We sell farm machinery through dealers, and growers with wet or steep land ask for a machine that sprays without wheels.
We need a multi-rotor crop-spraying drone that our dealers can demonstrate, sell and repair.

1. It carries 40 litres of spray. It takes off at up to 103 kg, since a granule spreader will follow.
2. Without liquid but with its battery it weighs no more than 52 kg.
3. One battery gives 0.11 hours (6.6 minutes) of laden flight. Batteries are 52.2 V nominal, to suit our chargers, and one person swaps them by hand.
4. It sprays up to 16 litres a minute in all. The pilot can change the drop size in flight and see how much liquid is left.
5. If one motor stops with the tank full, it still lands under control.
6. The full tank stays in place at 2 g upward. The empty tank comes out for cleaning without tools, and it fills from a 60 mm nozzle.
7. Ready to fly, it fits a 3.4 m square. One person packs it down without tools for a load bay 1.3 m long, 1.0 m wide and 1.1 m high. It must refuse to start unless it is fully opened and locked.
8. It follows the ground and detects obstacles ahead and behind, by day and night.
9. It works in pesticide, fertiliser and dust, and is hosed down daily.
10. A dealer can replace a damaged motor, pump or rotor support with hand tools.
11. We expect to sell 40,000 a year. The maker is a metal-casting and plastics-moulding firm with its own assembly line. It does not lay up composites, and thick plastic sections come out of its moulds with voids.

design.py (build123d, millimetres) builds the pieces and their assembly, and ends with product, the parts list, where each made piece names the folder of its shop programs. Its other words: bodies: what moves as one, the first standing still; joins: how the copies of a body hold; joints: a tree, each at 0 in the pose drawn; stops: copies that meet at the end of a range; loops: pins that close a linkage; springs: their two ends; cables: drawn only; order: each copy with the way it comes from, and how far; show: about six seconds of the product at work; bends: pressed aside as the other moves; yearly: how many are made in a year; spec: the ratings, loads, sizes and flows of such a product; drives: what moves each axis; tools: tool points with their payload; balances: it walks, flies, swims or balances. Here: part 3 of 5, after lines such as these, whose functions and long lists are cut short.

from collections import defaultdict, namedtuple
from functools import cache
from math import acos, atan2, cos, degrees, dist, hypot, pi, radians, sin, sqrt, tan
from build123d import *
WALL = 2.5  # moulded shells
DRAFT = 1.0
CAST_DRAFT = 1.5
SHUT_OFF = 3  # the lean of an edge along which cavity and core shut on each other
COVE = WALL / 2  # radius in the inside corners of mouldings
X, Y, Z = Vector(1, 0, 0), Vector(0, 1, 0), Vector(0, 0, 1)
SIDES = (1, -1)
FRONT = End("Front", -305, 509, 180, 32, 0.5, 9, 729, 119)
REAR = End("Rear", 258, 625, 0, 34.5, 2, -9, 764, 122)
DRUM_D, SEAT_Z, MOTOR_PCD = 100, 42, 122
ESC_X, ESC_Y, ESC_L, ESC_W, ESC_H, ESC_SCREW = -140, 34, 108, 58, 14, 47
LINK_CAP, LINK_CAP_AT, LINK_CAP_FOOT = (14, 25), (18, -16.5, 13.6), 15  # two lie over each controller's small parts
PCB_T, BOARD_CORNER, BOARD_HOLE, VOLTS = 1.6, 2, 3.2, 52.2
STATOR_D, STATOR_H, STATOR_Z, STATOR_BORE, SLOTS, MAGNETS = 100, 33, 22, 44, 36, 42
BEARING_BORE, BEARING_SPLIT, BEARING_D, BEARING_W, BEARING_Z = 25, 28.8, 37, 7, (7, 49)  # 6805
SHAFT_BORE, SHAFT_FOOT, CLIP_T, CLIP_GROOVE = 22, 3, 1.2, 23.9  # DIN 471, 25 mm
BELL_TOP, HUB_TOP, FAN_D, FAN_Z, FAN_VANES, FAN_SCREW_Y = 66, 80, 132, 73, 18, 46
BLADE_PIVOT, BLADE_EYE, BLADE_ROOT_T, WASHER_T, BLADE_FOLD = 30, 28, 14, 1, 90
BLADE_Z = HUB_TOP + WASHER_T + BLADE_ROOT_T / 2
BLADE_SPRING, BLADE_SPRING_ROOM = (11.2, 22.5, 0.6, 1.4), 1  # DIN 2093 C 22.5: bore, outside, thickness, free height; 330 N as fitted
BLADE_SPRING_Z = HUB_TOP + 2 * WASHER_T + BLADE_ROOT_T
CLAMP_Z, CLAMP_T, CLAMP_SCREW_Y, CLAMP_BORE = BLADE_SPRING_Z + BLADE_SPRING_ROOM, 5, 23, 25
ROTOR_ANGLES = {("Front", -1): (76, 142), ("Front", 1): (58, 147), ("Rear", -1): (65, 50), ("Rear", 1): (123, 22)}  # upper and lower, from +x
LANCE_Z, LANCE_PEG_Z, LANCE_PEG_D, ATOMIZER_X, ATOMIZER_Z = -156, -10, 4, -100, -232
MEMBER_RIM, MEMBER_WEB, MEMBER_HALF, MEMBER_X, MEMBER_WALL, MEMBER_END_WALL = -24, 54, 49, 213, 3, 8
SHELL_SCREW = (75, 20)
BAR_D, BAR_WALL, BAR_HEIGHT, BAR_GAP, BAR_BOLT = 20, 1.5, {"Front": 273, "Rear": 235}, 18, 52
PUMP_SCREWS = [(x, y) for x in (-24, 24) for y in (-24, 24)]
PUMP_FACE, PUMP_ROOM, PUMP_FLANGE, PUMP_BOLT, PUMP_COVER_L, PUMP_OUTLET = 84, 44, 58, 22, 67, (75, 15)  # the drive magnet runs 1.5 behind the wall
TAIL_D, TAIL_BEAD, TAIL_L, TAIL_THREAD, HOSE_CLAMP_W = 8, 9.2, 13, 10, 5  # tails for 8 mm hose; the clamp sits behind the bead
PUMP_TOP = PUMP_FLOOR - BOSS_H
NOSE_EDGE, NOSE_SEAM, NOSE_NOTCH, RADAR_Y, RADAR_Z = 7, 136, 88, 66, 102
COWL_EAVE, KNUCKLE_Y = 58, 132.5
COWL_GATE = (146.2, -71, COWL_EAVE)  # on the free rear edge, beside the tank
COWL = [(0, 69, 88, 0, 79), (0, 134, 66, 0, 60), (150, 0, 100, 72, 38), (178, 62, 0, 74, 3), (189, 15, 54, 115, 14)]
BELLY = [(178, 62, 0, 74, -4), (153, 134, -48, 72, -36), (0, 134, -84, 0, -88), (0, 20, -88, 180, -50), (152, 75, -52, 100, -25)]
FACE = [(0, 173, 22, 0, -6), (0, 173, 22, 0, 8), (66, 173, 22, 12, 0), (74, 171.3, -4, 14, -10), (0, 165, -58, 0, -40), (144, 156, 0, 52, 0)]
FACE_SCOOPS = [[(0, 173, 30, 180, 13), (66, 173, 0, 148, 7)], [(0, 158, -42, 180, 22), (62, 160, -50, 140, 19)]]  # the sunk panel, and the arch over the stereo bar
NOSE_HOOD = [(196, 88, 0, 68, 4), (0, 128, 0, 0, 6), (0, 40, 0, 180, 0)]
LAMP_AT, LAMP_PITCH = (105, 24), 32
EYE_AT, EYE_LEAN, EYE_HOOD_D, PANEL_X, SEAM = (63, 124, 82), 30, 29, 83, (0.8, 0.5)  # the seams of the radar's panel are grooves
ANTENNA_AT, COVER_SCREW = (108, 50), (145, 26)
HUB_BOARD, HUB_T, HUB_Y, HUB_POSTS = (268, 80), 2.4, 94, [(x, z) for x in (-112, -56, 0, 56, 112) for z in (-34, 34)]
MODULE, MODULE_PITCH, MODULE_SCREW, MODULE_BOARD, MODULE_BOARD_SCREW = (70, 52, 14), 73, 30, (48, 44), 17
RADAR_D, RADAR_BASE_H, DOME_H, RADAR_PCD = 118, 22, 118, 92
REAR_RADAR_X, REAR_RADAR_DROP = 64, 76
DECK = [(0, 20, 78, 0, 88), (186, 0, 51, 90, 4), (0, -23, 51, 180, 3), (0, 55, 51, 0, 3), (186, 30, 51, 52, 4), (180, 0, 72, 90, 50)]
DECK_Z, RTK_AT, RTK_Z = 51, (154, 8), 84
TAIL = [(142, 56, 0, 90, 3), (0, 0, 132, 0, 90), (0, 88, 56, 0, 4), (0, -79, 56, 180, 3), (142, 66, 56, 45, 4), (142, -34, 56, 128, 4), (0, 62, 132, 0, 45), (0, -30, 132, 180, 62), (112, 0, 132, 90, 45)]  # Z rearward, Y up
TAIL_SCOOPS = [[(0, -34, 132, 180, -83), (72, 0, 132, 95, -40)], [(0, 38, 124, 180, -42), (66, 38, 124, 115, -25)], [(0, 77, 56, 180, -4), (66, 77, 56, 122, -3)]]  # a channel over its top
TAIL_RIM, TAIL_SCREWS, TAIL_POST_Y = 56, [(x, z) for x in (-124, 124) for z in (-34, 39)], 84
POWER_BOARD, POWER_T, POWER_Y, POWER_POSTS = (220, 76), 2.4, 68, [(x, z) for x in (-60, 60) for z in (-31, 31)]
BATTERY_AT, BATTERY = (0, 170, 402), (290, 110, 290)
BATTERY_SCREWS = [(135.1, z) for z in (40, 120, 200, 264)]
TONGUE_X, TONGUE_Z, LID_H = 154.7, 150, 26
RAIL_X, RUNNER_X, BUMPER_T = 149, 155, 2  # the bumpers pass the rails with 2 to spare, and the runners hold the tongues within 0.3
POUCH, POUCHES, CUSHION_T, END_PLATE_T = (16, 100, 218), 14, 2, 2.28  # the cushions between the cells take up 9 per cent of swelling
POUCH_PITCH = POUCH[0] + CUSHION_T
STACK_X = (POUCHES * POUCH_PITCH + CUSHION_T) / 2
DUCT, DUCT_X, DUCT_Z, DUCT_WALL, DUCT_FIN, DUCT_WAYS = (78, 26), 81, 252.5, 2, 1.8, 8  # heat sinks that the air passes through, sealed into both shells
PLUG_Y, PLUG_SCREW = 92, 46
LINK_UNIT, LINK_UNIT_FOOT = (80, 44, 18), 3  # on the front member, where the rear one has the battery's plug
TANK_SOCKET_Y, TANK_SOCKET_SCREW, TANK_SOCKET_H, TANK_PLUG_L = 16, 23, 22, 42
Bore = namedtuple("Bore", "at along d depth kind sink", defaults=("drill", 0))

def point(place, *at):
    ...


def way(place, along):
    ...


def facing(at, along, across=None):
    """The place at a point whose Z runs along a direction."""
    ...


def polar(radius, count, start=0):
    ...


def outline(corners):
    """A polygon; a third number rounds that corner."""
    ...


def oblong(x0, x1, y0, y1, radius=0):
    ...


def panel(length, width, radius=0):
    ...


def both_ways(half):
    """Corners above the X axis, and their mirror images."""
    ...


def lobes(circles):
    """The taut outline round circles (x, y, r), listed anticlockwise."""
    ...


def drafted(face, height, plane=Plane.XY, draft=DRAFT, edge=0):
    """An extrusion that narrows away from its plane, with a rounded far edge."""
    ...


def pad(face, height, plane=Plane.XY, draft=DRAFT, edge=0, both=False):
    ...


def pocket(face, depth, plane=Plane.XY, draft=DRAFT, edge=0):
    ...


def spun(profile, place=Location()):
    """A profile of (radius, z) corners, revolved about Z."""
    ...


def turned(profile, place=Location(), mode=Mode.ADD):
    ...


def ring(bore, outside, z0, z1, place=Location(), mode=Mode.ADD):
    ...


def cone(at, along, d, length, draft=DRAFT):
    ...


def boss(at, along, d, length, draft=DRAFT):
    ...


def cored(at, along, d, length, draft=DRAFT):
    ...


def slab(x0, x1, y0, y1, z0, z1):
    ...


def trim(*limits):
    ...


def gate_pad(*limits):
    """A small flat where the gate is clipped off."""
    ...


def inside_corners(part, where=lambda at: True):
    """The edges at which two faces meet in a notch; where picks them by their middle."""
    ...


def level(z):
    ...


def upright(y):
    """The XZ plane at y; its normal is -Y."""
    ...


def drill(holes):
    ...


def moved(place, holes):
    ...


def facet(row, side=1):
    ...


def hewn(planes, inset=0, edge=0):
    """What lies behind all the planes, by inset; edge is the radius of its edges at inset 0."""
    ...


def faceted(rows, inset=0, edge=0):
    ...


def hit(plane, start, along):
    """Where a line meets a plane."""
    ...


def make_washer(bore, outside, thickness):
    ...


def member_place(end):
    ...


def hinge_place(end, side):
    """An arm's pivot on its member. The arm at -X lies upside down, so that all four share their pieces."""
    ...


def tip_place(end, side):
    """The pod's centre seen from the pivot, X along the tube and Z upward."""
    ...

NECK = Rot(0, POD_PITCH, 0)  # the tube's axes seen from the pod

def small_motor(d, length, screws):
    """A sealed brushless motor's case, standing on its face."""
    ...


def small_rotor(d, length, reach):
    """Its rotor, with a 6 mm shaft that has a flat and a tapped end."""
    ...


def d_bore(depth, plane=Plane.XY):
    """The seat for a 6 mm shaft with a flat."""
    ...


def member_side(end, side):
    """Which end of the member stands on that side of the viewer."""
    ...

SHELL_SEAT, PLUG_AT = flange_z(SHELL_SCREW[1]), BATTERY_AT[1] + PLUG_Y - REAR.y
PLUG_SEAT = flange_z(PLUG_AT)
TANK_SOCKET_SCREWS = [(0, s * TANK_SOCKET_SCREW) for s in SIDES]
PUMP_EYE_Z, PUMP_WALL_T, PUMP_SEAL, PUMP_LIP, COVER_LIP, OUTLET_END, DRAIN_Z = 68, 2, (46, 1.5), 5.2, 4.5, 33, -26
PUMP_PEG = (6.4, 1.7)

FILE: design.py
PUMP_BOLTS = [(a * PUMP_BOLT, b * PUMP_BOLT) for a in SIDES for b in SIDES]
OUTLETS = {s: facing((s * PUMP_OUTLET[0], OUTLET_END, PUMP_OUTLET[1]), Y, Z) for s in SIDES}
PUMP_HOLES = [Bore((0, 0, DRAIN_Z), Z, 18, 12, "tap"), *(Bore(outlet.position, -Y, TAIL_THREAD, 7.5, "blind") for outlet in OUTLETS.values())]


def pump_axis(side):
    return facing((0, 0, 0), side * X, Y)


def pump_room(side):
    """The suction pipe, the impeller's room and the groove for its seal."""
    room = PUMP_ROOM / 2
    groove = [(room, PUMP_FACE - 1.2), (room + 2.5, PUMP_FACE - 1.2), (room + 2.55, PUMP_FACE)]
    return spun([(0, 0), (10, 0), (10.8, PUMP_EYE_Z), (room - 0.3, PUMP_EYE_Z, 1.5), *groove, (0, PUMP_FACE)], pump_axis(side))


def pump_pilots(side):
    return [pump_axis(side) * cone((x, y, PUMP_FACE + PUMP_WALL_T), -Z, 2.3, PUMP_WALL_T + PUMP_LIP + 2, 0) for x, y in PUMP_BOLTS]


def pump_inlet():
    return spun([(0, 0), (9, 0), (9.8, PUMP_TOP), (13.7, PUMP_TOP), (13.8, PUMP_TOP - 1.6), (16.4, PUMP_TOP - 1.6), (16.5, PUMP_TOP + 1), (0, PUMP_TOP + 1)])


def pump_drain():
    return cone((0, 0, DRAIN_Z), Z, 16.6, -DRAIN_Z)

def pump_moulding():
    room, half = PUMP_ROOM / 2, PUMP_FLANGE / 2
    with BuildPart() as body:
        boss((0, 0, DRAIN_Z), Z, 25, PUMP_TOP - DRAIN_Z - 1, 0)
        extrude(Plane.YZ * outline([(-31, PUMP_TOP), (-31, PUMP_TOP - 3.9), (0, PUMP_TOP - 4.4), (31, PUMP_TOP - 3.9), (31, PUMP_TOP)]), amount=31, both=True)
        extrude(outline([(-30, -31, 5), (30, -31, 5), (31, 0), (30, 31, 5), (-30, 31, 5), (-31, 0)]), amount=50, both=True, mode=Mode.INTERSECT)
        for s in SIDES:
            ribs = [corner for z in (38, 46, 54) for corner in ((13.5, z - 1.5, COVE), (23, z - 1.1), (23, z + 1.1), (13.5, z + 1.5, COVE))]
            turned([(0, 0), (13.5, 0), *ribs, (13.5, PUMP_EYE_Z - 3.2, 1.5), (room + 2.8, PUMP_EYE_Z - 2.8, 2), (room + 3, PUMP_FACE), (0, PUMP_FACE)], pump_axis(s))
            with BuildPart(mode=Mode.PRIVATE) as flange:
                extrude(outline(both_ways([(-half, half - 0.4, 6), (0, half), (half, half - 0.4, 6)])), amount=PUMP_FACE)
                for a in SIDES:
                    split(bisect_by=Plane((0, 0, PUMP_FACE - PUMP_LIP), z_dir=(a * 0.015, 0, 1)))
            add(pump_axis(s) * flange.part)
            add([pump_axis(s) * cone((x, y, PUMP_FACE), Z, PUMP_PEG[0], PUMP_PEG[1], 2) for x, y in PUMP_BOLTS])  # they locate the wall and lengthen the threads
        fillet(inside_corners(body.part, lambda at: abs(at.X) < PUMP_FACE - 1), COVE)
        for s in SIDES:
            boss((s * PUMP_OUTLET[0], 0, PUMP_OUTLET[1]), Y, 15.6, OUTLET_END, 0.6)
            add(pump_room(s), mode=Mode.SUBTRACT)
            cored(OUTLETS[s].position, -Y, 8.4, OUTLET_END - 4, 0.5)
            add(pump_pilots(s), mode=Mode.SUBTRACT)
        add(pump_inlet(), mode=Mode.SUBTRACT)
        add(pump_drain(), mode=Mode.SUBTRACT)
        for x, y in PUMP_SCREWS:
            cored((x, y, PUMP_TOP), -Z, 4.5, 5, 0)
    return body.part


def make_pump_body():
    with BuildPart() as body:
        add(pump_moulding())
        drill(PUMP_HOLES)
    return body.part


def make_drain_plug():
    with BuildPart() as plug:
        turned([(0, -10), (8.4, -10), (9, -9.4), (9, 0), (16, 0), (16, 11, 2), (0, 11)], Rot(0, 0, 22.5))
        for x, y in polar(18, 8):
            cored((x, y, 0), Z, 8, 12, 0)
    return plug.part


SPINDLE_D, SPINDLE_L, SPINDLE_FOOT, SPINDLE_BOSS = 4, 20, 0.5, 4
THRUST_WASHER, THRUST_Z, E_CLIP = (4.1, 9, 1.5), -15.7, (3.2, 7, 0.6)  # stops the impeller 0.4 short of the floor; DIN 6799


def make_pump_spindle():
    """The wall is moulded into its groove; its collar takes the magnets' pull, and a clip at its tip the liquid's thrust."""
    collar_top, groove = SPINDLE_L - SPINDLE_FOOT - SPINDLE_BOSS, SPINDLE_L - SPINDLE_FOOT + THRUST_Z
    with BuildPart() as spindle:
        turned([(0, 0), (SPINDLE_D / 2, 0, 0.5), (SPINDLE_D / 2, SPINDLE_L), (0, SPINDLE_L)])
        ring(SPINDLE_D - 0.8, SPINDLE_D, SPINDLE_L - 3.5, SPINDLE_L - 2, mode=Mode.SUBTRACT)
        boss((0, 0, collar_top), -Z, 8, 0.75, 0)
        ring(E_CLIP[0], SPINDLE_D, groove - E_CLIP[2], groove + 0.04, mode=Mode.SUBTRACT)
    return spindle.part


def make_e_clip():
    with BuildPart() as clip:
        add(make_washer(*E_CLIP))
        trim(0, 4, -1.35, 1.35, 0, 1)
    return clip.part


def make_pump_wall():
    """Shuts the wet side off from the motor; drawn from the pump's face. Thin only in front of the magnet, it bulges 0.1 at 1.6 bar."""
    r = PUMP_ROOM / 2
    with BuildPart() as wall:
        pad(panel(PUMP_FLANGE, PUMP_FLANGE, 6), PUMP_WALL_T)
        turned([(r - 2, 0), (r - 1.9, -3), (r - 0.6, -3), (r - 0.15, -2.4), (r - 0.1, 0)])
        turned([(17.3, PUMP_WALL_T), (17.8, 2 * PUMP_WALL_T), (23.4, 2 * PUMP_WALL_T), (23.6, PUMP_WALL_T)])
        boss((0, 0, 0), -Z, 8.5, SPINDLE_BOSS, 2)
        add(Pos(0, 0, SPINDLE_FOOT - SPINDLE_L) * make_pump_spindle(), mode=Mode.SUBTRACT)
        for x, y in PUMP_BOLTS:
            cored((x, y, 0), Z, PUMP_PEG[0] + 0.3, PUMP_WALL_T, 0)
    return wall.part


MAGNET, MAGNET_Z, VANE_Z = (14, 32, 4), -4.8, -7.4  # 4.3 from magnet to magnet: about 0.27 N m against the 0.07 that pumping takes


def make_impeller():
    r, top = MAGNET[1] / 2, MAGNET_Z + MAGNET[2]
    with BuildPart() as impeller:
        turned([(2.1, -14), (4.3, -14), (4.5, VANE_Z), (20.5, VANE_Z), (20.4, MAGNET_Z), (18.4, MAGNET_Z), (18.3, top), (r + 0.1, top), (r + 0.05, MAGNET_Z), (2.1, MAGNET_Z)])
        for k in range(6):
            pad(Rot(0, 0, 60 * k + 30) * oblong(7, 20, -1, 1), -8, level(VANE_Z))
        for x, y in polar(5.8, 6):
            cored((x, y, VANE_Z), Z, 2.2, MAGNET_Z - VANE_Z, 0)  # these let the pressure off its back
        gate_pad(-20.55, -19.5, -1.4, 1.4, VANE_Z, VANE_Z + 1.7)
    return impeller.part


def make_impeller_magnet():
    return make_washer(*MAGNET)


def make_drive_magnet():
    """Drawn from the end of the motor's shaft."""
    with BuildPart() as magnet:
        turned([(1.7, -2), (3.3, -2), (3.3, -4), (MAGNET[1] / 2, -4), (MAGNET[1] / 2, 1), (6, 1), (6, 6), (1.7, 6)])
        d_bore(6)
    return magnet.part


PUMP_MOTOR, PUMP_MOTOR_SCREWS, PUMP_SHAFT = (42, 48), [(0, s * 13) for s in SIDES], 11


def make_pump_motor():
    with BuildPart() as motor:
        add(small_motor(*PUMP_MOTOR, PUMP_MOTOR_SCREWS))
        drill([Bore((x, y, PUMP_MOTOR[1]), -Z, 3, 7, "flat") for x, y in PUMP_MOTOR_SCREWS])
    return motor.part


def make_pump_rotor():
    return small_rotor(*PUMP_MOTOR, PUMP_SHAFT)


def pump_cover_section(inset):
    a, b = 28 - inset, 9.5 - 0.41 * inset
    return outline([(x, y, 6 - inset) for x, y in ((a, b), (b, a), (-b, a), (-a, b), (-a, -b), (-b, -a), (b, -a), (a, -b))])


def make_pump_cover():
    with BuildPart() as cover:
        pad(panel(PUMP_FLANGE, PUMP_FLANGE, 6), COVER_LIP)
        pad(pump_cover_section(0), PUMP_COVER_L, edge=3)
        fillet(inside_corners(cover.part), 1)
        pocket(pump_cover_section(WALL), PUMP_COVER_L - WALL, edge=COVE)
        for x, y in PUMP_BOLTS:
            cored((x, y, 0), Z, 3.2, COVER_LIP, 0)
        for x, y, d in [*[(x, y, 3.4) for x, y in PUMP_MOTOR_SCREWS], (12, 0, 5.5)]:
            cored((x, y, PUMP_COVER_L), -Z, d, WALL, 0)
    return cover.part


# ---------------------------------------------------------------- nose

LAMP_FACE, CHIN_FACE = FACE[2], BELLY[2]
LAMPS = [facing(hit(facet(LAMP_FACE, s), (s * LAMP_AT[0], 0, LAMP_AT[1]), Y), facet(LAMP_FACE, s).z_dir, Z.cross(facet(LAMP_FACE, s).z_dir)) for s in SIDES]
EYES = [facing(face.origin, face.z_dir, X) for face in (facet((*EYE_AT, 0, EYE_LEAN), s) for s in SIDES)]
RADAR_SCREWS = polar(RADAR_PCD / 2, 3, 90)
BAR_SCREW_X, STEREO_Y, GIMBAL_Y, GIMBAL_SCREW_X, CAMERA_AT = 40, 122, 76, 14, (0, -32, 47)


def chin(x, y):
    """A place under the belly: Z down, -Y forward."""
    return facing(hit(facet(CHIN_FACE), (x, y, 0), Z), facet(CHIN_FACE).z_dir, X)


def seam(up, gap=0):
    return facet((0, NOSE_SEAM + gap, 0, 0, up * SHUT_OFF))


def screw_well(at, along, length=90):
    return cone(at, along, 12.6, length, -DRAFT)


def shell_wells(up):
    return [((s * SHELL_SCREW[0], SHELL_SCREW[1], up * SHELL_SEAT), up * Z) for s in SIDES]


def open_well(at, along, length=90):
    cored(Vector(at) + along * WALL, along, 8.4, length, -DRAFT)
    cored(at, along, 4.5, WALL, 0)


def eye_hood(side, inset):
    """A pod round an upper camera, whose ridge runs back into the radar's pedestal."""
    r = EYE_HOOD_D / 2
    rows = [(0, 0, 0, 0, EYE_LEAN), (r + 2, 0, 0, 90, 4), (0, -r / 2, r - 1, 180, 84), (r - 2, -r / 2, r - 6, 92, 45), (0, -60, 0, 180, 4), (0, 0, -30, 0, -90), (0, r / 2 + 1, -r, 0, 4)]
    return Pos(side * EYE_AT[0], *EYE_AT[1:]) * faceted(rows, inset, 4)


def nose_body(up, inset):
    """The cowl's (1) or the belly's (-1) skin, with the hoods over the harnesses; it runs on past its seams."""
    limits = [(0, 0, -40 * up, 0, -90 * up), (0, 185, 0, 0, 0), (0, -110, 0, 180, 0)]
    hood = [*[(*row[:4], up * row[4]) for row in NOSE_HOOD], (0, 0, -30 * up, 0, -90 * up), (0, 0, 19 if up > 0 else -44, 0, 90 * up)]
    with BuildPart() as body:
        add([faceted((COWL if up > 0 else BELLY) + limits, inset, NOSE_EDGE), faceted(hood, inset, 10)])
        if up > 0:
            turned([(0, RADAR_Z - inset), (RADAR_D / 2 + 2 - inset, RADAR_Z - inset, COVE), (RADAR_D / 2 + 6 - inset, 40), (0, 40)], Pos(0, RADAR_Y, 0))
            add([eye_hood(s, inset) for s in SIDES])
    return body.part


def cowl_cuts():
    """Room for the tank's prow, and for the forks."""
    prow = faceted([(0, -23, 57, 0, -SHUT_OFF), (45, -23, 57, 25, -SHUT_OFF), (0, -150, 0, 180, 0), (0, 0, 200, 0, 90), (0, 0, -60, 0, -90)])
    forks = extrude(Plane.YZ * outline([(-150, -60), (NOSE_NOTCH + 3.5, -60), (NOSE_NOTCH - 1, 24), (68, COWL_EAVE, 8), (-150, COWL_EAVE)]), amount=260, both=True, mode=Mode.PRIVATE)
    return [prow, forks]


COWL_HOLES = [moved(eye, [Bore((0, 0, 0), -Z, 12.2, 8)])[0] for eye in EYES]


def cowl_moulding():
    with BuildPart() as cowl:
        add(nose_body(1, 0))
        add(nose_body(1, WALL), mode=Mode.SUBTRACT)
        split(bisect_by=level(0.1))
        split(bisect_by=seam(1), keep=Keep.BOTTOM)
        for cut in cowl_cuts():
            add(cut, mode=Mode.SUBTRACT)
        add([screw_well(*well) & nose_body(1, 1) for well in shell_wells(1)])
        fillet(inside_corners(cowl.part), COVE)
        for s in SIDES:
            add(slab(s * PANEL_X, s * (PANEL_X + SEAM[0]), -60, NOSE_SEAM + 1, 60, 130) - nose_body(1, SEAM[1]), mode=Mode.SUBTRACT)
        for well in shell_wells(1):
            open_well(*well)
        for x, y, d in [*[(x, y, 4.5) for x, y in RADAR_SCREWS], (0, 0, 20)]:
            cored((x, RADAR_Y + y, RADAR_Z), -Z, d, WALL, 2)
        x, y, z = COWL_GATE
        gate_pad(x - 1.6, x + 1.6, y, y + 3.5, z, z + 2.6)
    return cowl.part


def make_nose_cowl():
    with BuildPart() as cowl:
        add(cowl_moulding())
        drill(COWL_HOLES)
    return cowl.part


def belly_cut():
    """Room for the member."""
    return extrude(Plane.YZ * outline([(-150, 20), (NOSE_NOTCH + 2, 20), (NOSE_NOTCH - 2, -53, 6), (-150, -53)]), amount=260, both=True, mode=Mode.PRIVATE)


def make_nose_belly():
    with BuildPart() as belly:
        add(nose_body(-1, 0))
        add(nose_body(-1, WALL), mode=Mode.SUBTRACT)
        split(bisect_by=level(-0.1), keep=Keep.BOTTOM)
        split(bisect_by=seam(-1), keep=Keep.BOTTOM)
        add(belly_cut(), mode=Mode.SUBTRACT)
        add([screw_well(*well) & nose_body(-1, 1) for well in shell_wells(-1)])
        fillet(inside_corners(belly.part), COVE)
        for well in shell_wells(-1):
            open_well(*well)
        holes = [(0, STEREO_Y, 8), (0, GIMBAL_Y, 8)] + [(s * x, y, d) for s in SIDES for x, y, d in ((*ANTENNA_AT, 8.6), (BAR_SCREW_X, STEREO_Y, 3.6), (GIMBAL_SCREW_X, GIMBAL_Y, 3.6))]
        for x, y, d in holes:
            cored(chin(x, y).position - Z, Z, d, 5, 0)
    return belly.part


def face_body(inset):
    with BuildPart() as body:
        add(faceted([*COWL[1:4], *BELLY[:3], *FACE, (0, HUB_Y - 10, 0, 180, 0)], inset, NOSE_EDGE))
        for rows in FACE_SCOOPS:
            add(faceted([*rows, (0, 200, 0, 0, 0), (0, 0, 120, 0, 90), (0, 0, -120, 0, -90)], -inset, 4), mode=Mode.SUBTRACT)
    return body.part


COVER_WELLS = [((s * COVER_SCREW[0], HUB_Y, COVER_SCREW[1]), Y) for s in SIDES]


def make_front_cover():
    with BuildPart() as cover:
        add(face_body(0))
        add(face_body(WALL), mode=Mode.SUBTRACT)
        add(hewn([seam(s, 0.3) for s in SIDES]), mode=Mode.SUBTRACT)
        add([screw_well(*well) & face_body(1) for well in COVER_WELLS])
        fillet(inside_corners(cover.part, lambda at: abs(at.X) > LAMP_AT[0] or at.Z < -30), COVE)
        for well in COVER_WELLS:
            open_well(*well)
        for lamp in LAMPS:
            for x, d in ((-LAMP_PITCH / 2, 20), (LAMP_PITCH / 2, 20), (0, 4.4)):
                cored(point(lamp, x, 0, -WALL / 2) + 5 * Y, -Y, d, 10)
        for s in SIDES:  # knuckles that hook under the belly; the cover lifts off instead of swinging
            pad(oblong(s * 94, s * 120, -93, -81.8, 2), -9, upright(KNUCKLE_Y), 3, 1.5)
            pocket(oblong(s * 96.5, s * 117.5, -90.5, -84.5, 2), -6.5, upright(KNUCKLE_Y), 3, COVE)
    return cover.part


LAMP_H, LENS_D, LENS_FLAT, LAMP_BOARD, LAMP_LEAD, LAMP_SINK_X = 7, 22, 10.4, (54, 21), (-9, 0), 20
LAMP_SINK, LAMP_FIN_PITCH = (13, 30, 20), 6


def make_lamp_bezel():
    with BuildPart() as bezel:
        pad(panel(2 * LAMP_PITCH - 1, 28.5, 12), LAMP_H, edge=1)
        for s in SIDES:
            turned([(0, 0), (9, 0), (10, LAMP_H - 2), (LENS_D / 2 + 0.05, LAMP_H - 2), (LENS_D / 2 + 0.1, LAMP_H), (0, LAMP_H)], Pos(s * LAMP_PITCH / 2, 0, 0), Mode.SUBTRACT)
            pocket(outline([(-1.6, s * 3.4, 0.6), (1.6, s * 3.4, 0.6), (9, s * 12.3, 1), (-9, s * 12.3, 1)]), LAMP_H - 2)
        cored((0, 0, 0), Z, 2.3, LAMP_H - 1, 0)
    return bezel.part


def make_lamp_lens():
    with BuildPart() as lens:
        turned([(0, 0), (LENS_D / 2, 0), (LENS_D / 2 - 0.05, 1.8), (4, 3.2, 20), (0, 3.2)])
        split(bisect_by=Plane((-LENS_FLAT, 0, 0), z_dir=(1, 0, -tan(radians(DRAFT)))))  # a flat keeps the gate's stub off the bezel
    return lens.part


def make_lamp_heat_sink():
    """Its fins stand upright, with gaps wide enough for still air to rise in"""
    width, length, height = LAMP_SINK
    with BuildPart() as sink:
        extrude(panel(width, length), amount=height)
        with BuildSketch(level(2)):
            with GridLocations(LAMP_FIN_PITCH, 1, width // LAMP_FIN_PITCH, 1):
                Rectangle(LAMP_FIN_PITCH - 1, length)
        extrude(amount=height, mode=Mode.SUBTRACT)
    return sink.part


def make_stereo_eye():
    with BuildPart() as eye:
        turned([(0, -16), (6, -16), (6, 0), (9.5, 0), (9, 3.5, 0.8), (7.5, 3.5), (6.5, 1), (4, 1), (2.5, 2.5), (0, 2.5)])
    return eye.part


def make_stereo_bar():
    with BuildPart() as bar:
        add(slab(-50, 50, -12, 8, 0, 6))
        pad(Pos(0, 11) * panel(146, 20, 9.5), 24, upright(-4), 0, 2)
        for s in SIDES:
            cored((s * 62, -28, 11), Y, 13, 2, 20)
            cored((s * 40, -28, 11), Y, 5, 1, 0)
        drill([Bore((s * BAR_SCREW_X, 0, 0), Z, 3, 6, "flat") for s in SIDES])
    return bar.part


def make_gimbal_yoke():
    x, y, z = CAMERA_AT
    with BuildPart() as yoke:
        pad(panel(64, 24, 4), 8, draft=0)
        for s in SIDES:
            extrude(Plane.YZ.offset(s * 25) * lobes([(0, 10, 9), (y, z, 15)]), amount=6.5, both=True)
            cored((s * 18.5, y, z), s * X, 8, 8, 0)
        drill([Bore((s * GIMBAL_SCREW_X, 0, 0), Z, 3, 6.5, "flat") for s in SIDES])
    return yoke.part


def make_pilot_camera():
    with BuildPart() as camera:
        Box(36.8, 34, 34)
        fillet(camera.edges().filter_by(Axis.X), 9)
        boss((-26, 0, 0), X, 7.94, 52, 0)
        turned([(0, 0), (13, 0), (13, 28, 1), (10, 28), (9, 25), (0, 26)], facing((0, 0, 0), -Y))
    return camera.part


def make_link_antenna():
    with BuildPart() as antenna:
        turned([(0, -9), (4, -9), (4, 0), (7, 0), (7, 10), (5.5, 14), (4.5, 88, 4), (0, 88)])
    return antenna.part


def make_link_unit():
    with BuildPart() as unit:
        pad(panel(*LINK_UNIT[:2], 4), LINK_UNIT[2], level(LINK_UNIT_FOOT), 0, 1)
        pad(panel(2 * PLUG_SCREW + 12, 12, 5), 2, level(LINK_UNIT_FOOT), 0)
        for k in range(-6, 7):
            pad(Pos(5.6 * k, 0) * panel(2, LINK_UNIT[1] - 6), 6, level(LINK_UNIT_FOOT + LINK_UNIT[2]), 0)
        for s in SIDES:
            boss((s * PLUG_SCREW, 0, 0), Z, 8, LINK_UNIT_FOOT, 0)
            cored((s * PLUG_SCREW, 0, 0), Z, 4.5, LINK_UNIT_FOOT + 2, 0)
    return unit.part


MODULE_BOARD_Z, AERIAL_JACK, AERIAL_HOLE = 6.8, (9, -18.5), 6  # the antennas plug into the radio board through the distribution board
MODULE_HOLES = [Bore((s * MODULE_SCREW, 0, 0), Z, 3, 7, "blind") for s in SIDES] + [Bore((0, s * MODULE_BOARD_SCREW, MODULE_BOARD_Z), Z, 3, 5.5, "blind") for s in SIDES]


def module_casting():
    length, width, height = MODULE
    with BuildPart() as case:
        pad(panel(length, width, 5), height, draft=CAST_DRAFT, edge=1.5)
        pocket(panel(length - 4.6, width - 4.6, 3), height - 2, draft=3, edge=1)
        for k in range(-5, 6):
            pad(Pos(5.8 * k, 0) * panel(2.4, width - 6), 7, level(height), 3)
        for s in SIDES:
            pad(oblong(s * (MODULE_SCREW - 4), s * (length / 2 - 1), -4, 4, 2), 2 - height, level(height - 2), 3)
            boss((0, s * MODULE_BOARD_SCREW, height - 2), -Z, 7, height - 2 - MODULE_BOARD_Z, 3)
            boss((0, s * MODULE_BOARD_SCREW, height), Z, 6.2, 4, 3)
    return case.part


def make_module_case():
    with BuildPart() as case:
        add(module_casting())
        drill(MODULE_HOLES)
    return case.part


GASKET_T, GASKET_WINDOW = 1, (50, 45)


def make_module_gasket():
    with BuildPart() as gasket:
        extrude(panel(*MODULE[:2], 5) - panel(*GASKET_WINDOW, 3), amount=GASKET_T)
        for s in SIDES:
            cored((s * MODULE_SCREW, 0, 0), Z, 3.4, GASKET_T, 0)
    return gasket.part


def make_module_socket():
    """Board-to-board socket, 2 x 10 at 1.27 pitch: a shroud round the tongue that carries the contacts."""
    with BuildPart() as socket:
        extrude(panel(13.8, 5.8, 0.3), amount=4.3)
        with BuildSketch(level(1)):
            with GridLocations(1, 2.7, 1, 2):
                Rectangle(12.4, 2)
        extrude(amount=3.3, mode=Mode.SUBTRACT)
    return socket.part


HUB_HOLES = HUB_POSTS + [(k * MODULE_PITCH + s * MODULE_SCREW, 0) for k in (-1, 0, 1) for s in SIDES]
MODULE_BOARD_HOLES = [(0, s * MODULE_BOARD_SCREW) for s in SIDES]


# ---------------------------------------------------------------- radars

RADAR_FLOOR = 3


def make_radar_base():
    r = RADAR_D / 2
    rings = [(r - 1.4, RADAR_BASE_H - 8), (r - 0.8, RADAR_BASE_H - 8), (r - 0.7, RADAR_BASE_H - 4), (r - 0.1, RADAR_BASE_H - 4)]
    with BuildPart() as base:
        turned([(10, 0), (r - 1.7, 0, 1), *rings, (r, RADAR_BASE_H), (r - 2.7, RADAR_BASE_H), (r - 2.9, RADAR_BASE_H + 4), (r - 4.4, RADAR_BASE_H + 4), (r - 5.3, RADAR_FLOOR, 1.5), (10.2, RADAR_FLOOR)])
        for x, y in RADAR_SCREWS:
            cored((x, y, RADAR_FLOOR), -Z, 4.8, RADAR_FLOOR, 3)
    return base.part


def make_radar_dome():
    r = RADAR_D / 2
    with BuildPart() as dome:
        turned([(r - 2.6, 0), (r - 0.1, 0), (r - 4.5, DOME_H, 7), (0, DOME_H + 1), (0, DOME_H + 1 - WALL), (r - 4.5 - WALL, DOME_H - WALL, 4.5)])
    return dome.part


def make_radar_core():
    """Antenna panels on their processor."""
    with BuildPart() as core:
        boss((0, 0, 0), Z, 102, 9, 0)
        pad(outline([(-36, -20), (36, -20), (22, 26), (-22, 26)]), 105, level(9), 3)
        drill([Bore((x, y, 0), Z, 4, 9, "flat") for x, y in RADAR_SCREWS])
    return core.part


HANGER_T, STAY_L, STAY_AT, COLLAR_W = 4, 140, (-30, 60), 16
HANGER_SCREWS = [*[(-x, -y) for x, y in RADAR_SCREWS], STAY_AT]
COLLAR_HOLES = [Bore((7, REAR_RADAR_DROP + 17, -COLLAR_W / 2), -X, 4.5, 8.6), Bore((0, REAR_RADAR_DROP + 17, -COLLAR_W / 2), -X, 4, 8, "tap"),
                Bore((0, REAR_RADAR_DROP, 0), -Z, BAR_D, COLLAR_W + 8)]


def collar():
    """A slit collar on the rear crossbar, below z = 0."""
    y = REAR_RADAR_DROP
    boss((0, y, 0), -Z, BAR_D + 9, COLLAR_W, CAST_DRAFT)
    pad(oblong(-6.7, 6.7, y, y + 23, 2), -COLLAR_W, draft=CAST_DRAFT)
    cored((0, y, 0), -Z, BAR_D - 1.2, COLLAR_W, -DRAFT)
    pocket(oblong(-1.6, 1.6, y, y + 30), COLLAR_W, level(-COLLAR_W), 2)


def hanger_casting():
    with BuildPart() as hanger:
        pad(lobes([(0, 0, RADAR_D / 2 + 1), (0, REAR_RADAR_DROP - 4, 13), (*STAY_AT, 8)]), -HANGER_T, draft=CAST_DRAFT)
        turned([(0, -HANGER_T), (38, -HANGER_T), (36.5, -44, 3), (0, -44)])
        boss((0, 16, -44), -Z, 24, 10, 3)
        gate_pad(-5.2, 5.2, -RADAR_D / 2 - 1.2, -RADAR_D / 2, -3, 0)
        turned([(0, 0), (35.4, 0), (34, -41.5, 1.5), (0, -41.5)], mode=Mode.SUBTRACT)
        turned([(0, -41), (9.4, -41), (8.9, -51.5), (4, -51.5), (3.8, -54), (0, -54)], Pos(0, 16, 0), Mode.SUBTRACT)
        collar()
        for x, y in HANGER_SCREWS:
            cored((x, y, -HANGER_T), Z, 4.9, HANGER_T, 3)
    return hanger.part


def make_radar_hanger():
    with BuildPart() as hanger:
        add(hanger_casting())
        drill(COLLAR_HOLES)
    return hanger.part


RADAR_BOOT_L = 22


def make_radar_boot():
    """Covers the plug of the rear radar's lead."""
    with BuildPart() as plug:
        boss((0, 0, -2.5), Z, 7.7, 8.5, 0)
        pad(panel(42, 26, 5), 9, level(6), 0, 1.5)
        pad(panel(28, 16, 4), RADAR_BOOT_L - 15, level(15), 0, 2)
        cored((0, 0, -2.5), Z, 4, RADAR_BOOT_L + 2.5, 0)
    return plug.part


def stay_casting():
    with BuildPart() as stay:
        pad(lobes([(0, REAR_RADAR_DROP, 13), (*STAY_AT, 7)]), -HANGER_T, draft=CAST_DRAFT)
        collar()
        cored((*STAY_AT, -HANGER_T), Z, 4.9, HANGER_T, 3)
    return stay.part


def make_radar_stay():
    with BuildPart() as stay:
        add(stay_casting())
        drill(COLLAR_HOLES)
    return stay.part


def make_radar_spacer():
    with BuildPart() as spacer:
        with BuildSketch():
            RegularPolygon(3.5, 6, major_radius=False)
        extrude(amount=STAY_L)
        drill([Bore((0, 0, 0), Z, 4, 10, "flat"), Bore((0, 0, STAY_L), -Z, 4, 10, "flat")])
    return spacer.part


# ---------------------------------------------------------------- tail

ASTERN = facing((0, 0, 0), Y, -X)  # on a member: Z outward, Y up
RTK_D, RTK_H, COAX_X = 44, 40, 105


def deck_body(inset):
    with BuildPart() as body:
        add(faceted([*DECK, (0, 0, 20, 0, -90)], inset, NOSE_EDGE))
        for s in SIDES:
            turned([(0, 60), (29.5 - inset, 60), (27.5 - inset, RTK_Z - inset, 4 - inset), (0, RTK_Z - inset)], Pos(s * RTK_AT[0], RTK_AT[1], 0))
        add(drafted(oblong(-64 - inset, 64 + inset, -60, 30 + inset, 6 + inset), -90, level(100), 1.5), mode=Mode.SUBTRACT)  # bay for the battery's head
    return body.part


def deck_notches():
    """For the battery and antenna leads."""
    return [drafted(oblong(x - half, x + half, 26, 60), high, level(DECK_Z), 4) for x, half, high in ((0, 37, 17), (-COAX_X, 4, 8), (COAX_X, 4, 8))]


def make_tail_deck():
    with BuildPart() as deck:
        add(deck_body(0))
        add(deck_body(WALL), mode=Mode.SUBTRACT)
        split(bisect_by=level(DECK_Z))
        add([screw_well(*well) & deck_body(1) for well in shell_wells(1)])
        fillet(inside_corners(deck.part), 1)
        add(deck_notches(), mode=Mode.SUBTRACT)
        gate_pad(49, 61, 54, 55.1, DECK_Z, DECK_Z + 2.2)
        for s, well in zip(SIDES, shell_wells(1)):
            open_well(*well)
            cored((s * RTK_AT[0], RTK_AT[1], RTK_Z), -Z, 8.4, WALL, 0)
    return deck.part


def make_satellite_antenna():
    with BuildPart() as antenna:
        turned([(0, -9), (4, -9), (4, 0), (RTK_D / 2, 0), (RTK_D / 2 - 2, RTK_H, 4), (0, RTK_H)])
    return antenna.part


def tail_body(inset):
    hood = [(196, 0, 80, 90, 14), (0, 0, 112, 0, 90), (0, 30, 56, 0, 3), (0, -24, 56, 180, 3), (0, 0, 35, 0, -90)]
    with BuildPart() as body:
        add([faceted([*TAIL, (0, 0, 30, 0, -90)], inset, NOSE_EDGE), faceted(hood, inset, 10)])
        for rows in TAIL_SCOOPS:
            add(faceted([*rows, (0, 140, 0, 0, 0), (0, -100, 0, 180, 0), (0, 0, 170, 0, 90), (0, 0, 0, 0, -90)], -inset, 4), mode=Mode.SUBTRACT)
    return body.part


def tail_cut():
    """All that lies ahead of the tail cover's rim, and the room for the forks."""
    half = [(146, TAIL_RIM), (152, 84), (260, 100), (260, -10)]
    return extrude(Plane.XZ * outline([*half, *[(-x, z) for x, z in half[::-1]]]), amount=150, both=True, mode=Mode.PRIVATE)


TAIL_WELLS = [((x, y, TAIL_POST_Y), Z) for x, y in TAIL_SCREWS]


def make_tail_cover():
    with BuildPart() as cover:
        add(tail_body(0))
        add(tail_body(WALL) - [screw_well(*well) for well in TAIL_WELLS], mode=Mode.SUBTRACT)
        add(tail_cut(), mode=Mode.SUBTRACT)
        fillet(inside_corners(cover.part), COVE)
        for well in TAIL_WELLS:
            open_well(*well)
        gate_pad(88, 104, 87, 88.1, TAIL_RIM, TAIL_RIM + 2.2)
        for s in SIDES:  # knuckles
            pad(oblong(s * 73, s * 99, -86, -77, 2), 10, level(TAIL_RIM), 3, 1.5)
            pocket(oblong(s * 75.5, s * 96.5, -83.5, -79.5, 1.8), 7.5, level(TAIL_RIM), 3, COVE)
    return cover.part


APRON, APRON_T = [(-116, -22), (-120, -25), (-143, -25), (-143, -35), (-108, -80), (108, -80), (143, -35), (143, -25), (120, -25), (116, -22)], TAIL_RIM - MEMBER_WEB
APRON_LEADS, APRON_Y = {"pumps": -82, "gauges": -68, "radar": -50}, -62
APRON_HOLES = [*[(x, y, 11) for x, y in TAIL_SCREWS if y < 0], *[(x, y, 9) for x, y in POWER_POSTS if y < 0], *[(x, APRON_Y, 6) for x in APRON_LEADS.values()]]


def make_tail_apron():
    """Shuts the tail cover's mouth under the member; its holes stretch over the plugs of three leads"""
    with BuildPart() as apron:
        extrude(outline(APRON), amount=APRON_T)
        for x, y, d in APRON_HOLES:
            cored((x, y, 0), Z, d, APRON_T, 0)
    return apron.part


def plug_barrel(z, play=0):
    """The plug's sleeve snaps behind its bead."""
    inner, outer = 8.5 - play, 11 + play
    return spun([(inner, 0), (outer, 0), (outer, 5), (outer + 0.4, 5), (outer, 8), (outer, 10 + play), (inner, 10 + play)], Pos(0, 0, z))


def make_tank_socket():
    with BuildPart() as socket:
        pad(panel(30, 34, 6), TANK_SOCKET_H, draft=0, edge=1.5)
        pad(panel(11, 2 * TANK_SOCKET_SCREW + 11, 5), 3, draft=0)
        add(plug_barrel(TANK_SOCKET_H))
        for x, y in TANK_SOCKET_SCREWS:
            cored((x, y, 0), Z, 4.5, 3, 0)
    return socket.part


def make_tank_plug():
    with BuildPart() as plug:
        turned([(0, 0), (14.5, 0), (14.5, 16, 1), (12, 16), (11, TANK_PLUG_L, 2), (0, TANK_PLUG_L)], Rot(0, 0, 15))
        add(plug_barrel(0, 0.05), mode=Mode.SUBTRACT)
        for x, y in polar(15.5, 12):
            cored((x, y, 0), Z, 4, 16, 0)
    return plug.part


PLUG_GAP, BLADE_PITCH, PLUG_PIN = 1, 5.5, (30, 9.6)  # the pack rests on its ledges, and the socket stops short of the plug
PLUG_H = BATTERY_AT[2] + BATTERY[2] + 2 - PLUG_GAP - REAR.z - PLUG_SEAT


def plug_blades(z, play=0):
    """Twelve blades, four data pins, and two tapered guide pins that meet first and gather 2 each way."""
    blades = [slab(BLADE_PITCH * k - 0.6 - play, BLADE_PITCH * k + 0.6 + play, -6 - play, 6 + play, z, z + 13 + play) for k in range(-6, 7) if k]
    data = [cone((BLADE_PITCH * (k - 1.5), -PLUG_PIN[1], z), Z, 1.5 + 2 * play, 9, 0) for k in range(4)]
    return blades + data + [spun([(0, 0), (2.5 + play, 0), (2.5 + play, 15), (0.5 + play, 20), (0, 20)], Pos(s * PLUG_PIN[0], PLUG_PIN[1], z)) for s in SIDES]


def latch_stud(z, play=0, lift=0):
    return spun([(0, z), (2 + play, z), (2 + play, z + 11 - lift), (2.8 + play, z + 11 - lift), (2.8 + play, z + 13), (1.5, z + 16 + play), (0, z + 16 + play)])


def make_battery_plug():
    """Its contact block floats 1.5 each way in its foot; the two are drawn as one"""
    with BuildPart() as plug:
        pad(panel(78, 26, 4), PLUG_H - 1, level(1), 0)
        pad(panel(2 * PLUG_SCREW + 12, 12, 5), 4, level(1), 0)
        add([*plug_blades(PLUG_H), latch_stud(PLUG_H)])
        for s in SIDES:
            boss((s * PLUG_SCREW, 0, 0), Z, 11, 1, 0)
            cored((s * PLUG_SCREW, 0, 0), Z, 4.5, 5, 0)
    return plug.part


# ---------------------------------------------------------------- battery

LID_SKIRT, LID_SCREWS, LID_BOSS, HANDLE_X, SOCKET_SCREW, BUTTON_Y = 18, (-110, 110), 14, 92, 44, 34
SOCKET_H, RELEASE = LID_H - WALL - 2, (30, 14)
BATTERY_RIM = facet((0, 0, BATTERY[2], 0, 90 - SHUT_OFF))
POUCH_Z, POUCH_TAB, POUCH_TAB_Y, BMS_BOARD = 8, 8, (18, 40), (252, 90)
END_TAB_X, END_TAB_Y, END_TAB_SLOT = (POUCHES - 1) * POUCH_PITCH / 2, (-11, 39), 1.5
BMS_Z = POUCH_Z + POUCH[2] + POUCH_TAB
DUCT_L, DUCT_PITCH = BATTERY[1] - 2 * WALL - 0.2, (DUCT[0] - 2 * DUCT_WALL + DUCT_FIN) / DUCT_WAYS


def make_battery_socket():
    """Its latch snaps under the plug's stud, and the key on top frees it; both are drawn at rest"""
    with BuildPart() as socket:
        pad(panel(100, 28, 4), SOCKET_H, draft=0)
        add([*plug_blades(0, 0.05), latch_stud(0, 0.05, PLUG_GAP + 0.1)], mode=Mode.SUBTRACT)
        pad(panel(*RELEASE, 3), WALL + 3, level(SOCKET_H), 0, 1)
        drill([Bore((s * SOCKET_SCREW, 0, SOCKET_H), -Z, 3, 7, "flat") for s in SIDES])
    return socket.part

def make_battery_shell():
    """Two alike make the case: screws go in at +X and bite at -X."""
    a, b, h = BATTERY[0] / 2, BATTERY[1] / 2, BATTERY[2]
    with BuildPart() as shell:
        pad(oblong(-a, a, 0, h + 20, 8), -b, upright(0), edge=5)
        pad(oblong(-TONGUE_X, TONGUE_X, TONGUE_Z, h - 30, 2), -8.6, upright(0))
        pocket(oblong(WALL - a, a - WALL, WALL, h + 20 - WALL, 5.5), WALL - b, upright(0), edge=2.5)
        pocket(oblong(WALL - TONGUE_X, TONGUE_X - WALL, TONGUE_Z + 3, h - 33), WALL - 8.6, upright(0))
        split(bisect_by=BATTERY_RIM, keep=Keep.BOTTOM)
        for s in SIDES:
            pad(Pos(s * DUCT_X, DUCT_Z) * panel(DUCT[0] + 3.6, DUCT[1] + 3.6, 2), 4, upright(b - WALL))
        for x in LID_SCREWS:
            boss((x, b - 1, h - LID_SKIRT / 2), -Y, 8, LID_BOSS - 1)
        pad(Pos(0, BMS_Z + PCB_T + 1) * panel(72, 2), b - WALL - BMS_BOARD[1] / 2 + 2, upright(b - WALL))  # holds the board and the stack down
        fillet(inside_corners(shell.part), COVE)
        for x, z in BATTERY_SCREWS:
            for s in SIDES:  # the stack's end plates bear on the roots of these bosses
                turned([(0, 0), (5.3, 0), (5.76, b - WALL + 0.05, COVE), (7.2, b - WALL + 0.05), (7.2, b - 2), (0, b - 2)], facing((s * x, 0, z), Y, -s * X))
            cored((x, 3, z), Y, 6.4, b, -0.5)
            cored((x, 0, z), Y, 3.2, 3, 0)
            cored((-x, 11, z), Y, 6.4, b, -0.5)
            cored((-x, 0, z), Y, 2.3, 9, 0)
        for x in LID_SCREWS:
            cored((x, b, h - LID_SKIRT / 2), -Y, 3.3, LID_BOSS, 0)
        for s in SIDES:
            duct = Pos(s * DUCT_X, DUCT_Z)
            pocket(duct * panel(DUCT[0] + 0.4, DUCT[1] + 0.4, 0.3), -4, upright(b - WALL - 4))
            for side in SIDES:
                pocket(duct * oblong(side * 2, side * (DUCT[0] / 2 - DUCT_WALL), DUCT_WALL - DUCT[1] / 2, DUCT[1] / 2 - DUCT_WALL, 1), WALL, upright(b), 3)
        pocket(oblong(-118, 118, 22, 222, 4), 0.6, upright(b), 10)
    return shell.part


def lid_body(inset):
    """Drawn from the top of the case."""
    a, b = BATTERY[0] / 2 + 3.2 - inset, BATTERY[1] / 2 + 2.9 - inset
    with BuildPart() as body:
        pad(panel(2 * a, 2 * b, 8 - inset), LID_SKIRT + LID_H - inset, level(-LID_SKIRT), edge=6 - inset)
        pad(oblong(inset - 58, 58 - inset, 0, PLUG_Y + 20 - inset, 7 - inset), LID_SKIRT + LID_H - inset, level(-LID_SKIRT), edge=4 - inset)
    return body.part


LID_FACE = BATTERY[1] / 2 + 2.9 - LID_SKIRT / 2 * tan(radians(DRAFT))
LID_HOLES = [Bore((x, s * (LID_FACE + 0.1), -LID_SKIRT / 2), -s * Y, 4.5, 5) for x in LID_SCREWS for s in SIDES]


def lid_notch():
    return drafted(oblong(-70, 70, BATTERY[1] / 2 + 3.2, 150), LID_SKIRT + 1, level(-LID_SKIRT), SHUT_OFF)


def lid_moulding():
    with BuildPart() as lid:
        add(lid_body(0))
        add(lid_body(WALL), mode=Mode.SUBTRACT)
        add(lid_notch(), mode=Mode.SUBTRACT)
        for s in SIDES:
            cored((s * HANDLE_X, 0, LID_H), -Z, 4.5, WALL, 0)
            cored((s * SOCKET_SCREW, PLUG_Y, LID_H), -Z, 3.4, WALL, 0)
        cored((0, BUTTON_Y, LID_H), -Z, 12.2, WALL, 0)
        pocket(Pos(0, PLUG_Y) * panel(RELEASE[0] + 1, RELEASE[1] + 1, 3.5), -WALL, level(LID_H), 0)
    return lid.part


def make_battery_lid():
    with BuildPart() as lid:
        add(lid_moulding())
        drill(LID_HOLES)
    return lid.part


HANDLE_CLEAR, HANDLE_BAR, HANDLE_W = 35, 13, 24  # room for gloved fingers


def handle_side(inset, foot):
    back = [(HANDLE_X + 6 - inset, foot, 0.7 * inset), (HANDLE_X + 6 - inset, 18 - 0.4 * inset, 10 - inset), (HANDLE_X - 26 - 0.4 * inset, HANDLE_CLEAR + HANDLE_BAR - inset, 28 - inset)]
    arch = [(HANDLE_X - 6 + inset, foot, 0.7 * inset), (HANDLE_X - 6 + inset, 13 + 0.4 * inset, 3 + inset), (HANDLE_X - 31 + 0.4 * inset, HANDLE_CLEAR + inset, 15 + inset)]
    left = [[(-c[0], *c[1:]) for c in half] for half in (back, arch)]
    return outline([*back, *left[0][::-1], *left[1], *arch[::-1]])


def handle_pilots():
    return [cone((s * HANDLE_X, 0, 0), Z, 3.4, 10.5, 0.6) for s in SIDES]


def make_battery_handle():
    """An I-section, whose smooth lower flange lies on the fingers."""
    with BuildPart() as handle:
        pad(handle_side(0, 0), HANDLE_W / 2, upright(0), edge=1.5, both=True)
        for s in SIDES:
            pocket(handle_side(3, 3), s * (HANDLE_W / 2 - 1.5), upright(s * HANDLE_W / 2), edge=1.5)
        for s in SIDES:  # the web swells round each screw
            pad(oblong(s * HANDLE_X - 4, s * HANDLE_X + 4, 2, 12.6), 4.2, upright(0), both=True)
        fillet(inside_corners(handle.part, lambda at: abs(at.Y) > 4.1), COVE)
        add(handle_pilots(), mode=Mode.SUBTRACT)
        gate_pad(HANDLE_X + 5, HANDLE_X + 6.1, 0, 3, 3, 9)
    return handle.part


BUMPER_END = facet((-34, 0, 0, -90, 12))


def make_battery_bumper():
    """A rubber shoe over one end of the foot; drawn from the case's corner."""
    b = BATTERY[1] / 2
    with BuildPart() as bumper:
        pad(oblong(-60, BUMPER_T, -b - 3.2, b + 3.2, 5), -31, level(28), edge=3)
        pocket(oblong(-70, 0.5, -b - 0.5, b + 0.5, 3), -28, level(28))
        split(bisect_by=BUMPER_END, keep=Keep.BOTTOM)
    return bumper.part


def make_battery_heat_sink():
    with BuildPart() as sink:
        with BuildSketch():
            Rectangle(*DUCT)
            with GridLocations(DUCT_PITCH, 1, DUCT_WAYS, 1):
                Rectangle(DUCT_PITCH - DUCT_FIN, DUCT[1] - 2 * DUCT_WALL, mode=Mode.SUBTRACT)
        extrude(amount=DUCT_L / 2, both=True)
    return sink.part


def make_pouch_cell():
    with BuildPart() as cell:
        pad(panel(*POUCH[:2], 2), POUCH[2], draft=0)
        for s in SIDES:
            add(slab(-4, 4, s * POUCH_TAB_Y[0], s * POUCH_TAB_Y[1], POUCH[2], POUCH[2] + POUCH_TAB))
    return cell.part


CELL_PAD, CUSHION, CELL_STRIP = (2 * STACK_X + 5, 96, 5), (*POUCH[1:], CUSHION_T), (2 * STACK_X, 9, POUCH_TAB)
SHEET_CORNER = 4


def make_sheet(length, width, thickness):
    with BuildPart() as sheet:
        extrude(panel(length, width, SHEET_CORNER), amount=thickness)
    return sheet.part


def make_gap_filler():
    """Between the board and a heat sink, as it sets round the parts."""
    with BuildPart() as filler:
        extrude(oblong(DUCT_X - DUCT[0] / 2 + 1, END_TAB_X - 9, -42, 42, 3), amount=DUCT_Z - DUCT[1] / 2 - BMS_Z - PCB_T)
        trim(0, END_TAB_X, -20, 20, 0, 2.5)
    return filler.part


def make_power_button():
    with BuildPart() as button:
        turned([(0, -18), (6, -18), (6, 0), (7.5, 0), (7, 1.5), (4.5, 1.5), (4.5, 2.5), (0, 2.5)])
    return button.part


# ---------------------------------------------------------------- assembly

PLACES, BODIES = defaultdict(list), defaultdict(list, frame=[])
JOINS, JOINTS, STOPS, LOOPS, SPRINGS, BENDS, DRIVES, CABLES, GROUPS = ([] for _ in range(9))
HAND = {1: "left", -1: "right"}  # as the aircraft sees it


class Bench:
    """A sub-assembly: it notes where each copy stands, what it moves with, and the way it comes in."""

    def __init__(self, name, body="frame"):
        self.name, self.body, self.steps = name, body, []

    def copy(self, piece, place, body=None):
        PLACES[piece].append(place)
        BODIES[body or self.body].append(name := f"{piece}-{len(PLACES[piece])}")
        return name

    def fit(self, piece, place, along=Z, travel=40, body=None, **joins):
        """along is in the piece's own axes; joins such as glue="Cover-1" name what it is joined to."""
        name = self.copy(piece, place, body)
        self.steps.append({"put": [name], "from": way(place, along), "travel": travel})
        JOINS.extend([name, other, kind] for kind, other in joins.items())
        return name

    def screws(self, piece, place, spots, z=0, along=Z, travel=40, body=None):
        """Like screws at (x, y), their heads at z and facing along."""
        names = [self.copy(piece, place * facing((x, y, z), along), body) for x, y in spots]
        self.steps.append({"put": names, "from": way(place, along), "travel": travel})
        return names

    def unit(self, parts, along=Z, travel=40):
        """The (piece, place, body) parts of one bought unit, which come in together."""
        names = [self.copy(*part) for part in parts]
        self.steps.append({"put": names, "from": way(parts[0][1], along), "travel": travel})
        return names

    def take(self, group, along, travel):
        GROUPS.append({"group": group.name, "steps": group.steps})
        self.steps.append({"put": ["@" + group.name], "from": along, "travel": travel})


def hinge(name, on, place, axis=Z, moves=None, **more):
    JOINTS.append({"name": name, "type": "hinge", "on": on, "moves": moves or name, "at": place.position, "axis": way(place, axis), **more})


def drive(joint, by, rated, peak, rpm):
    DRIVES.append({"joint": joint, "by": by, "rated": rated, "peak": peak, "speed": 6 * rpm, "brake": False})


def arm_name(end, side):
    return f"{end.name.lower()} {HAND[side]}"


def arm_place(end, side):
    return member_place(end) * hinge_place(end, member_side(end, side))


def pod_place(end, side):
    return arm_place(end, side) * tip_place(end, member_side(end, side)) * NECK.inverse()


def seat_place(end, side, up):
    return pod_place(end, side) * Rot(90 - 90 * up, 0, 0) * Pos(0, 0, SEAT_Z)


def controller_place(end, side, up):
    return pod_place(end, side) * NECK * facing((ESC_X, up * ESC_Y, 0), up * Y, X)


def controller_board(end, side, up):
    return controller_place(end, side, up) * Pos(0, 0, ESC_H - WALL) * Rot(180, 0, 0)


def lance_place(side):
    return pod_place(REAR, side) * Pos(0, 0, LANCE_Z)


def rotor_name(end, side, up):
    return f"{arm_name(end, side)} {'upper' if up > 0 else 'lower'} rotor"


def rotor_turn(end, side, up):
    """How far a propeller stands anticlockwise from its arm, seen from above."""
    out = way(pod_place(end, side), X)
    return ROTOR_ANGLES[end.name, side][up < 0] - round(degrees(atan2(out.Y, out.X)))


def stowed(end, side, bearing):
    """Joint values that lay an arm's blades together, pointing at a bearing from the arm."""
    pose = {}
    for up in SIDES:
        rotor = rotor_name(end, side, up)
        pose |= {rotor: (bearing - rotor_turn(end, side, up) + 90) % 360 - 180, f"{rotor} blade 1": BLADE_FOLD - 6, f"{rotor} blade 2": 6 - BLADE_FOLD}
    return pose


def build_motor(end, side, up):
    rotor, seat = rotor_name(end, side, up), seat_place(end, side, up)
    spin = seat * Rot(0, 0, up * rotor_turn(end, side, up))
    bell = Bench(f"{rotor} bell", rotor)
    cap = bell.fit("Rotor bell", spin)
    shaft = bell.fit("Rotor shaft", spin, travel=85, press=cap)
    magnets = bell.fit("Magnet ring", spin, -Z, 60, glue=cap)
    motor = Bench(f"{rotor} motor", f"{arm_name(end, side)} arm")
    base = motor.fit("Motor base", seat)
    for z, along in zip(BEARING_Z, (-Z, Z)):
        outer, inner = motor.unit([("Bearing outer ring", seat * Pos(0, 0, z), None), ("Bearing inner ring", seat * Pos(0, 0, z), rotor)], along, 20)
        JOINS.extend([[outer, base, "press"], [inner, shaft, "press"]])
        if z == BEARING_Z[0]:
            motor.fit("Bearing spacer", seat * Pos(0, 0, z + BEARING_W), travel=50, body=rotor)
    stator = motor.fit("Stator", seat * Pos(0, 0, STATOR_Z), travel=45, glue=base)
    motor.take(bell, way(seat, Z), 65)
    motor.fit("Circlip", spin * Pos(0, 0, BEARING_Z[0] - CLIP_T), -Z, 15, rotor, snap=shaft)
    hinge(rotor, motor.body, seat, up * Z)
    drive(rotor, [stator, magnets], 10, 17, 2500)  # 0.2 N m an ampere: 50 A steady, 85 A peak; 2500 rpm unloaded, 1520 and 8 N m lift 103 kg
    return motor


def fit_propeller(bench, end, side, up):
    rotor, spin = rotor_name(end, side, up), seat_place(end, side, up) * Rot(0, 0, up * rotor_turn(end, side, up))
    bench.fit("Cooling cover", spin, body=rotor)
    bench.screws("Button screw M3x8", spin, [(0, s * FAN_SCREW_Y) for s in SIDES], FAN_Z + 2, body=rotor)
    blades = {}
    for k in (1, 2):
        pivot, joint = spin * Rot(0, 0, 180 * (k - 1)) * Pos(BLADE_PIVOT, 0, 0), f"{rotor} blade {k}"
        bench.fit("Blade washer", pivot * Pos(0, 0, HUB_TOP), body=rotor)
        hand = "anticlockwise" if up * member_side(end, side) > 0 else "clockwise"
        blade = bench.fit(f"Blade {hand}", pivot * Pos(0, 0, BLADE_Z) * Rot(90 - 90 * up, 0, 0), up * Z, body=joint)
        washer = bench.fit("Blade washer", pivot * Pos(0, 0, BLADE_SPRING_Z - WASHER_T), body=rotor)
        bench.fit("Blade spring", pivot * Pos(0, 0, BLADE_SPRING_Z + BLADE_SPRING_ROOM / 2), body=rotor)
        hinge(joint, rotor, pivot * Pos(0, 0, BLADE_Z), up * Z, range=[-BLADE_FOLD, BLADE_FOLD], holds_by=[washer, blade])  # the disc spring presses the washer: 1.2 N m of friction
        blades[joint] = blade
    clamp = bench.fit("Blade clamp", spin, body=rotor)
    STOPS.extend({"joint": joint, "at": s * BLADE_FOLD, "between": [blade, clamp]} for joint, blade in blades.items() for s in SIDES)
    bench.screws("Button screw M5x35", spin, [(0, s * CLAMP_SCREW_Y) for s in SIDES], CLAMP_Z + CLAMP_T, body=rotor)
    bench.screws("Blade bolt", spin, [(s * BLADE_PIVOT, 0) for s in SIDES], CLAMP_Z + CLAMP_T, body=rotor)
    if end is FRONT or up > 0:
        bench.fit("Hub plug", spin * Pos(0, 0, CLAMP_Z + CLAMP_T + 3), body=rotor, snap=clamp)


def fit_controller(bench, end, side, up):
    place = controller_place(end, side, up)
    controller = Bench(f"{rotor_name(end, side, up)} controller", bench.body)
    case = controller.fit("Controller case", place)
    pcb = controller.fit("Controller board", controller_board(end, side, up), glue=case)  # bedded on the finned floor and potted up to its terminals; the potting is not drawn
    for s in SIDES:
        controller.fit("Link capacitor", controller_board(end, side, up) * Pos(s * LINK_CAP_AT[0], *LINK_CAP_AT[1:]), travel=15, solder=pcb)
    light = place * Pos(1 - ESC_L / 2, 0, 0) * Rot(0, CAST_DRAFT - 90, 0) * Pos(6, 0, 0)
    controller.fit("Red arm light" if end is FRONT else "Green arm light", light, glue=case)
    bench.fit("Controller saddle", place)
    bench.take(controller, way(place, Z), 30)
    bench.screws("Socket screw M4x20", place, [(s * ESC_SCREW, 0) for s in SIDES], ESC_H - WALL)


def fit_hose_clamp(bench, tail, on):
    """It passes over the bead before its ear is pinched."""
    bench.fit("Hose clamp", tail * Pos(0, 0, 1.5), travel=20, crimp=on)
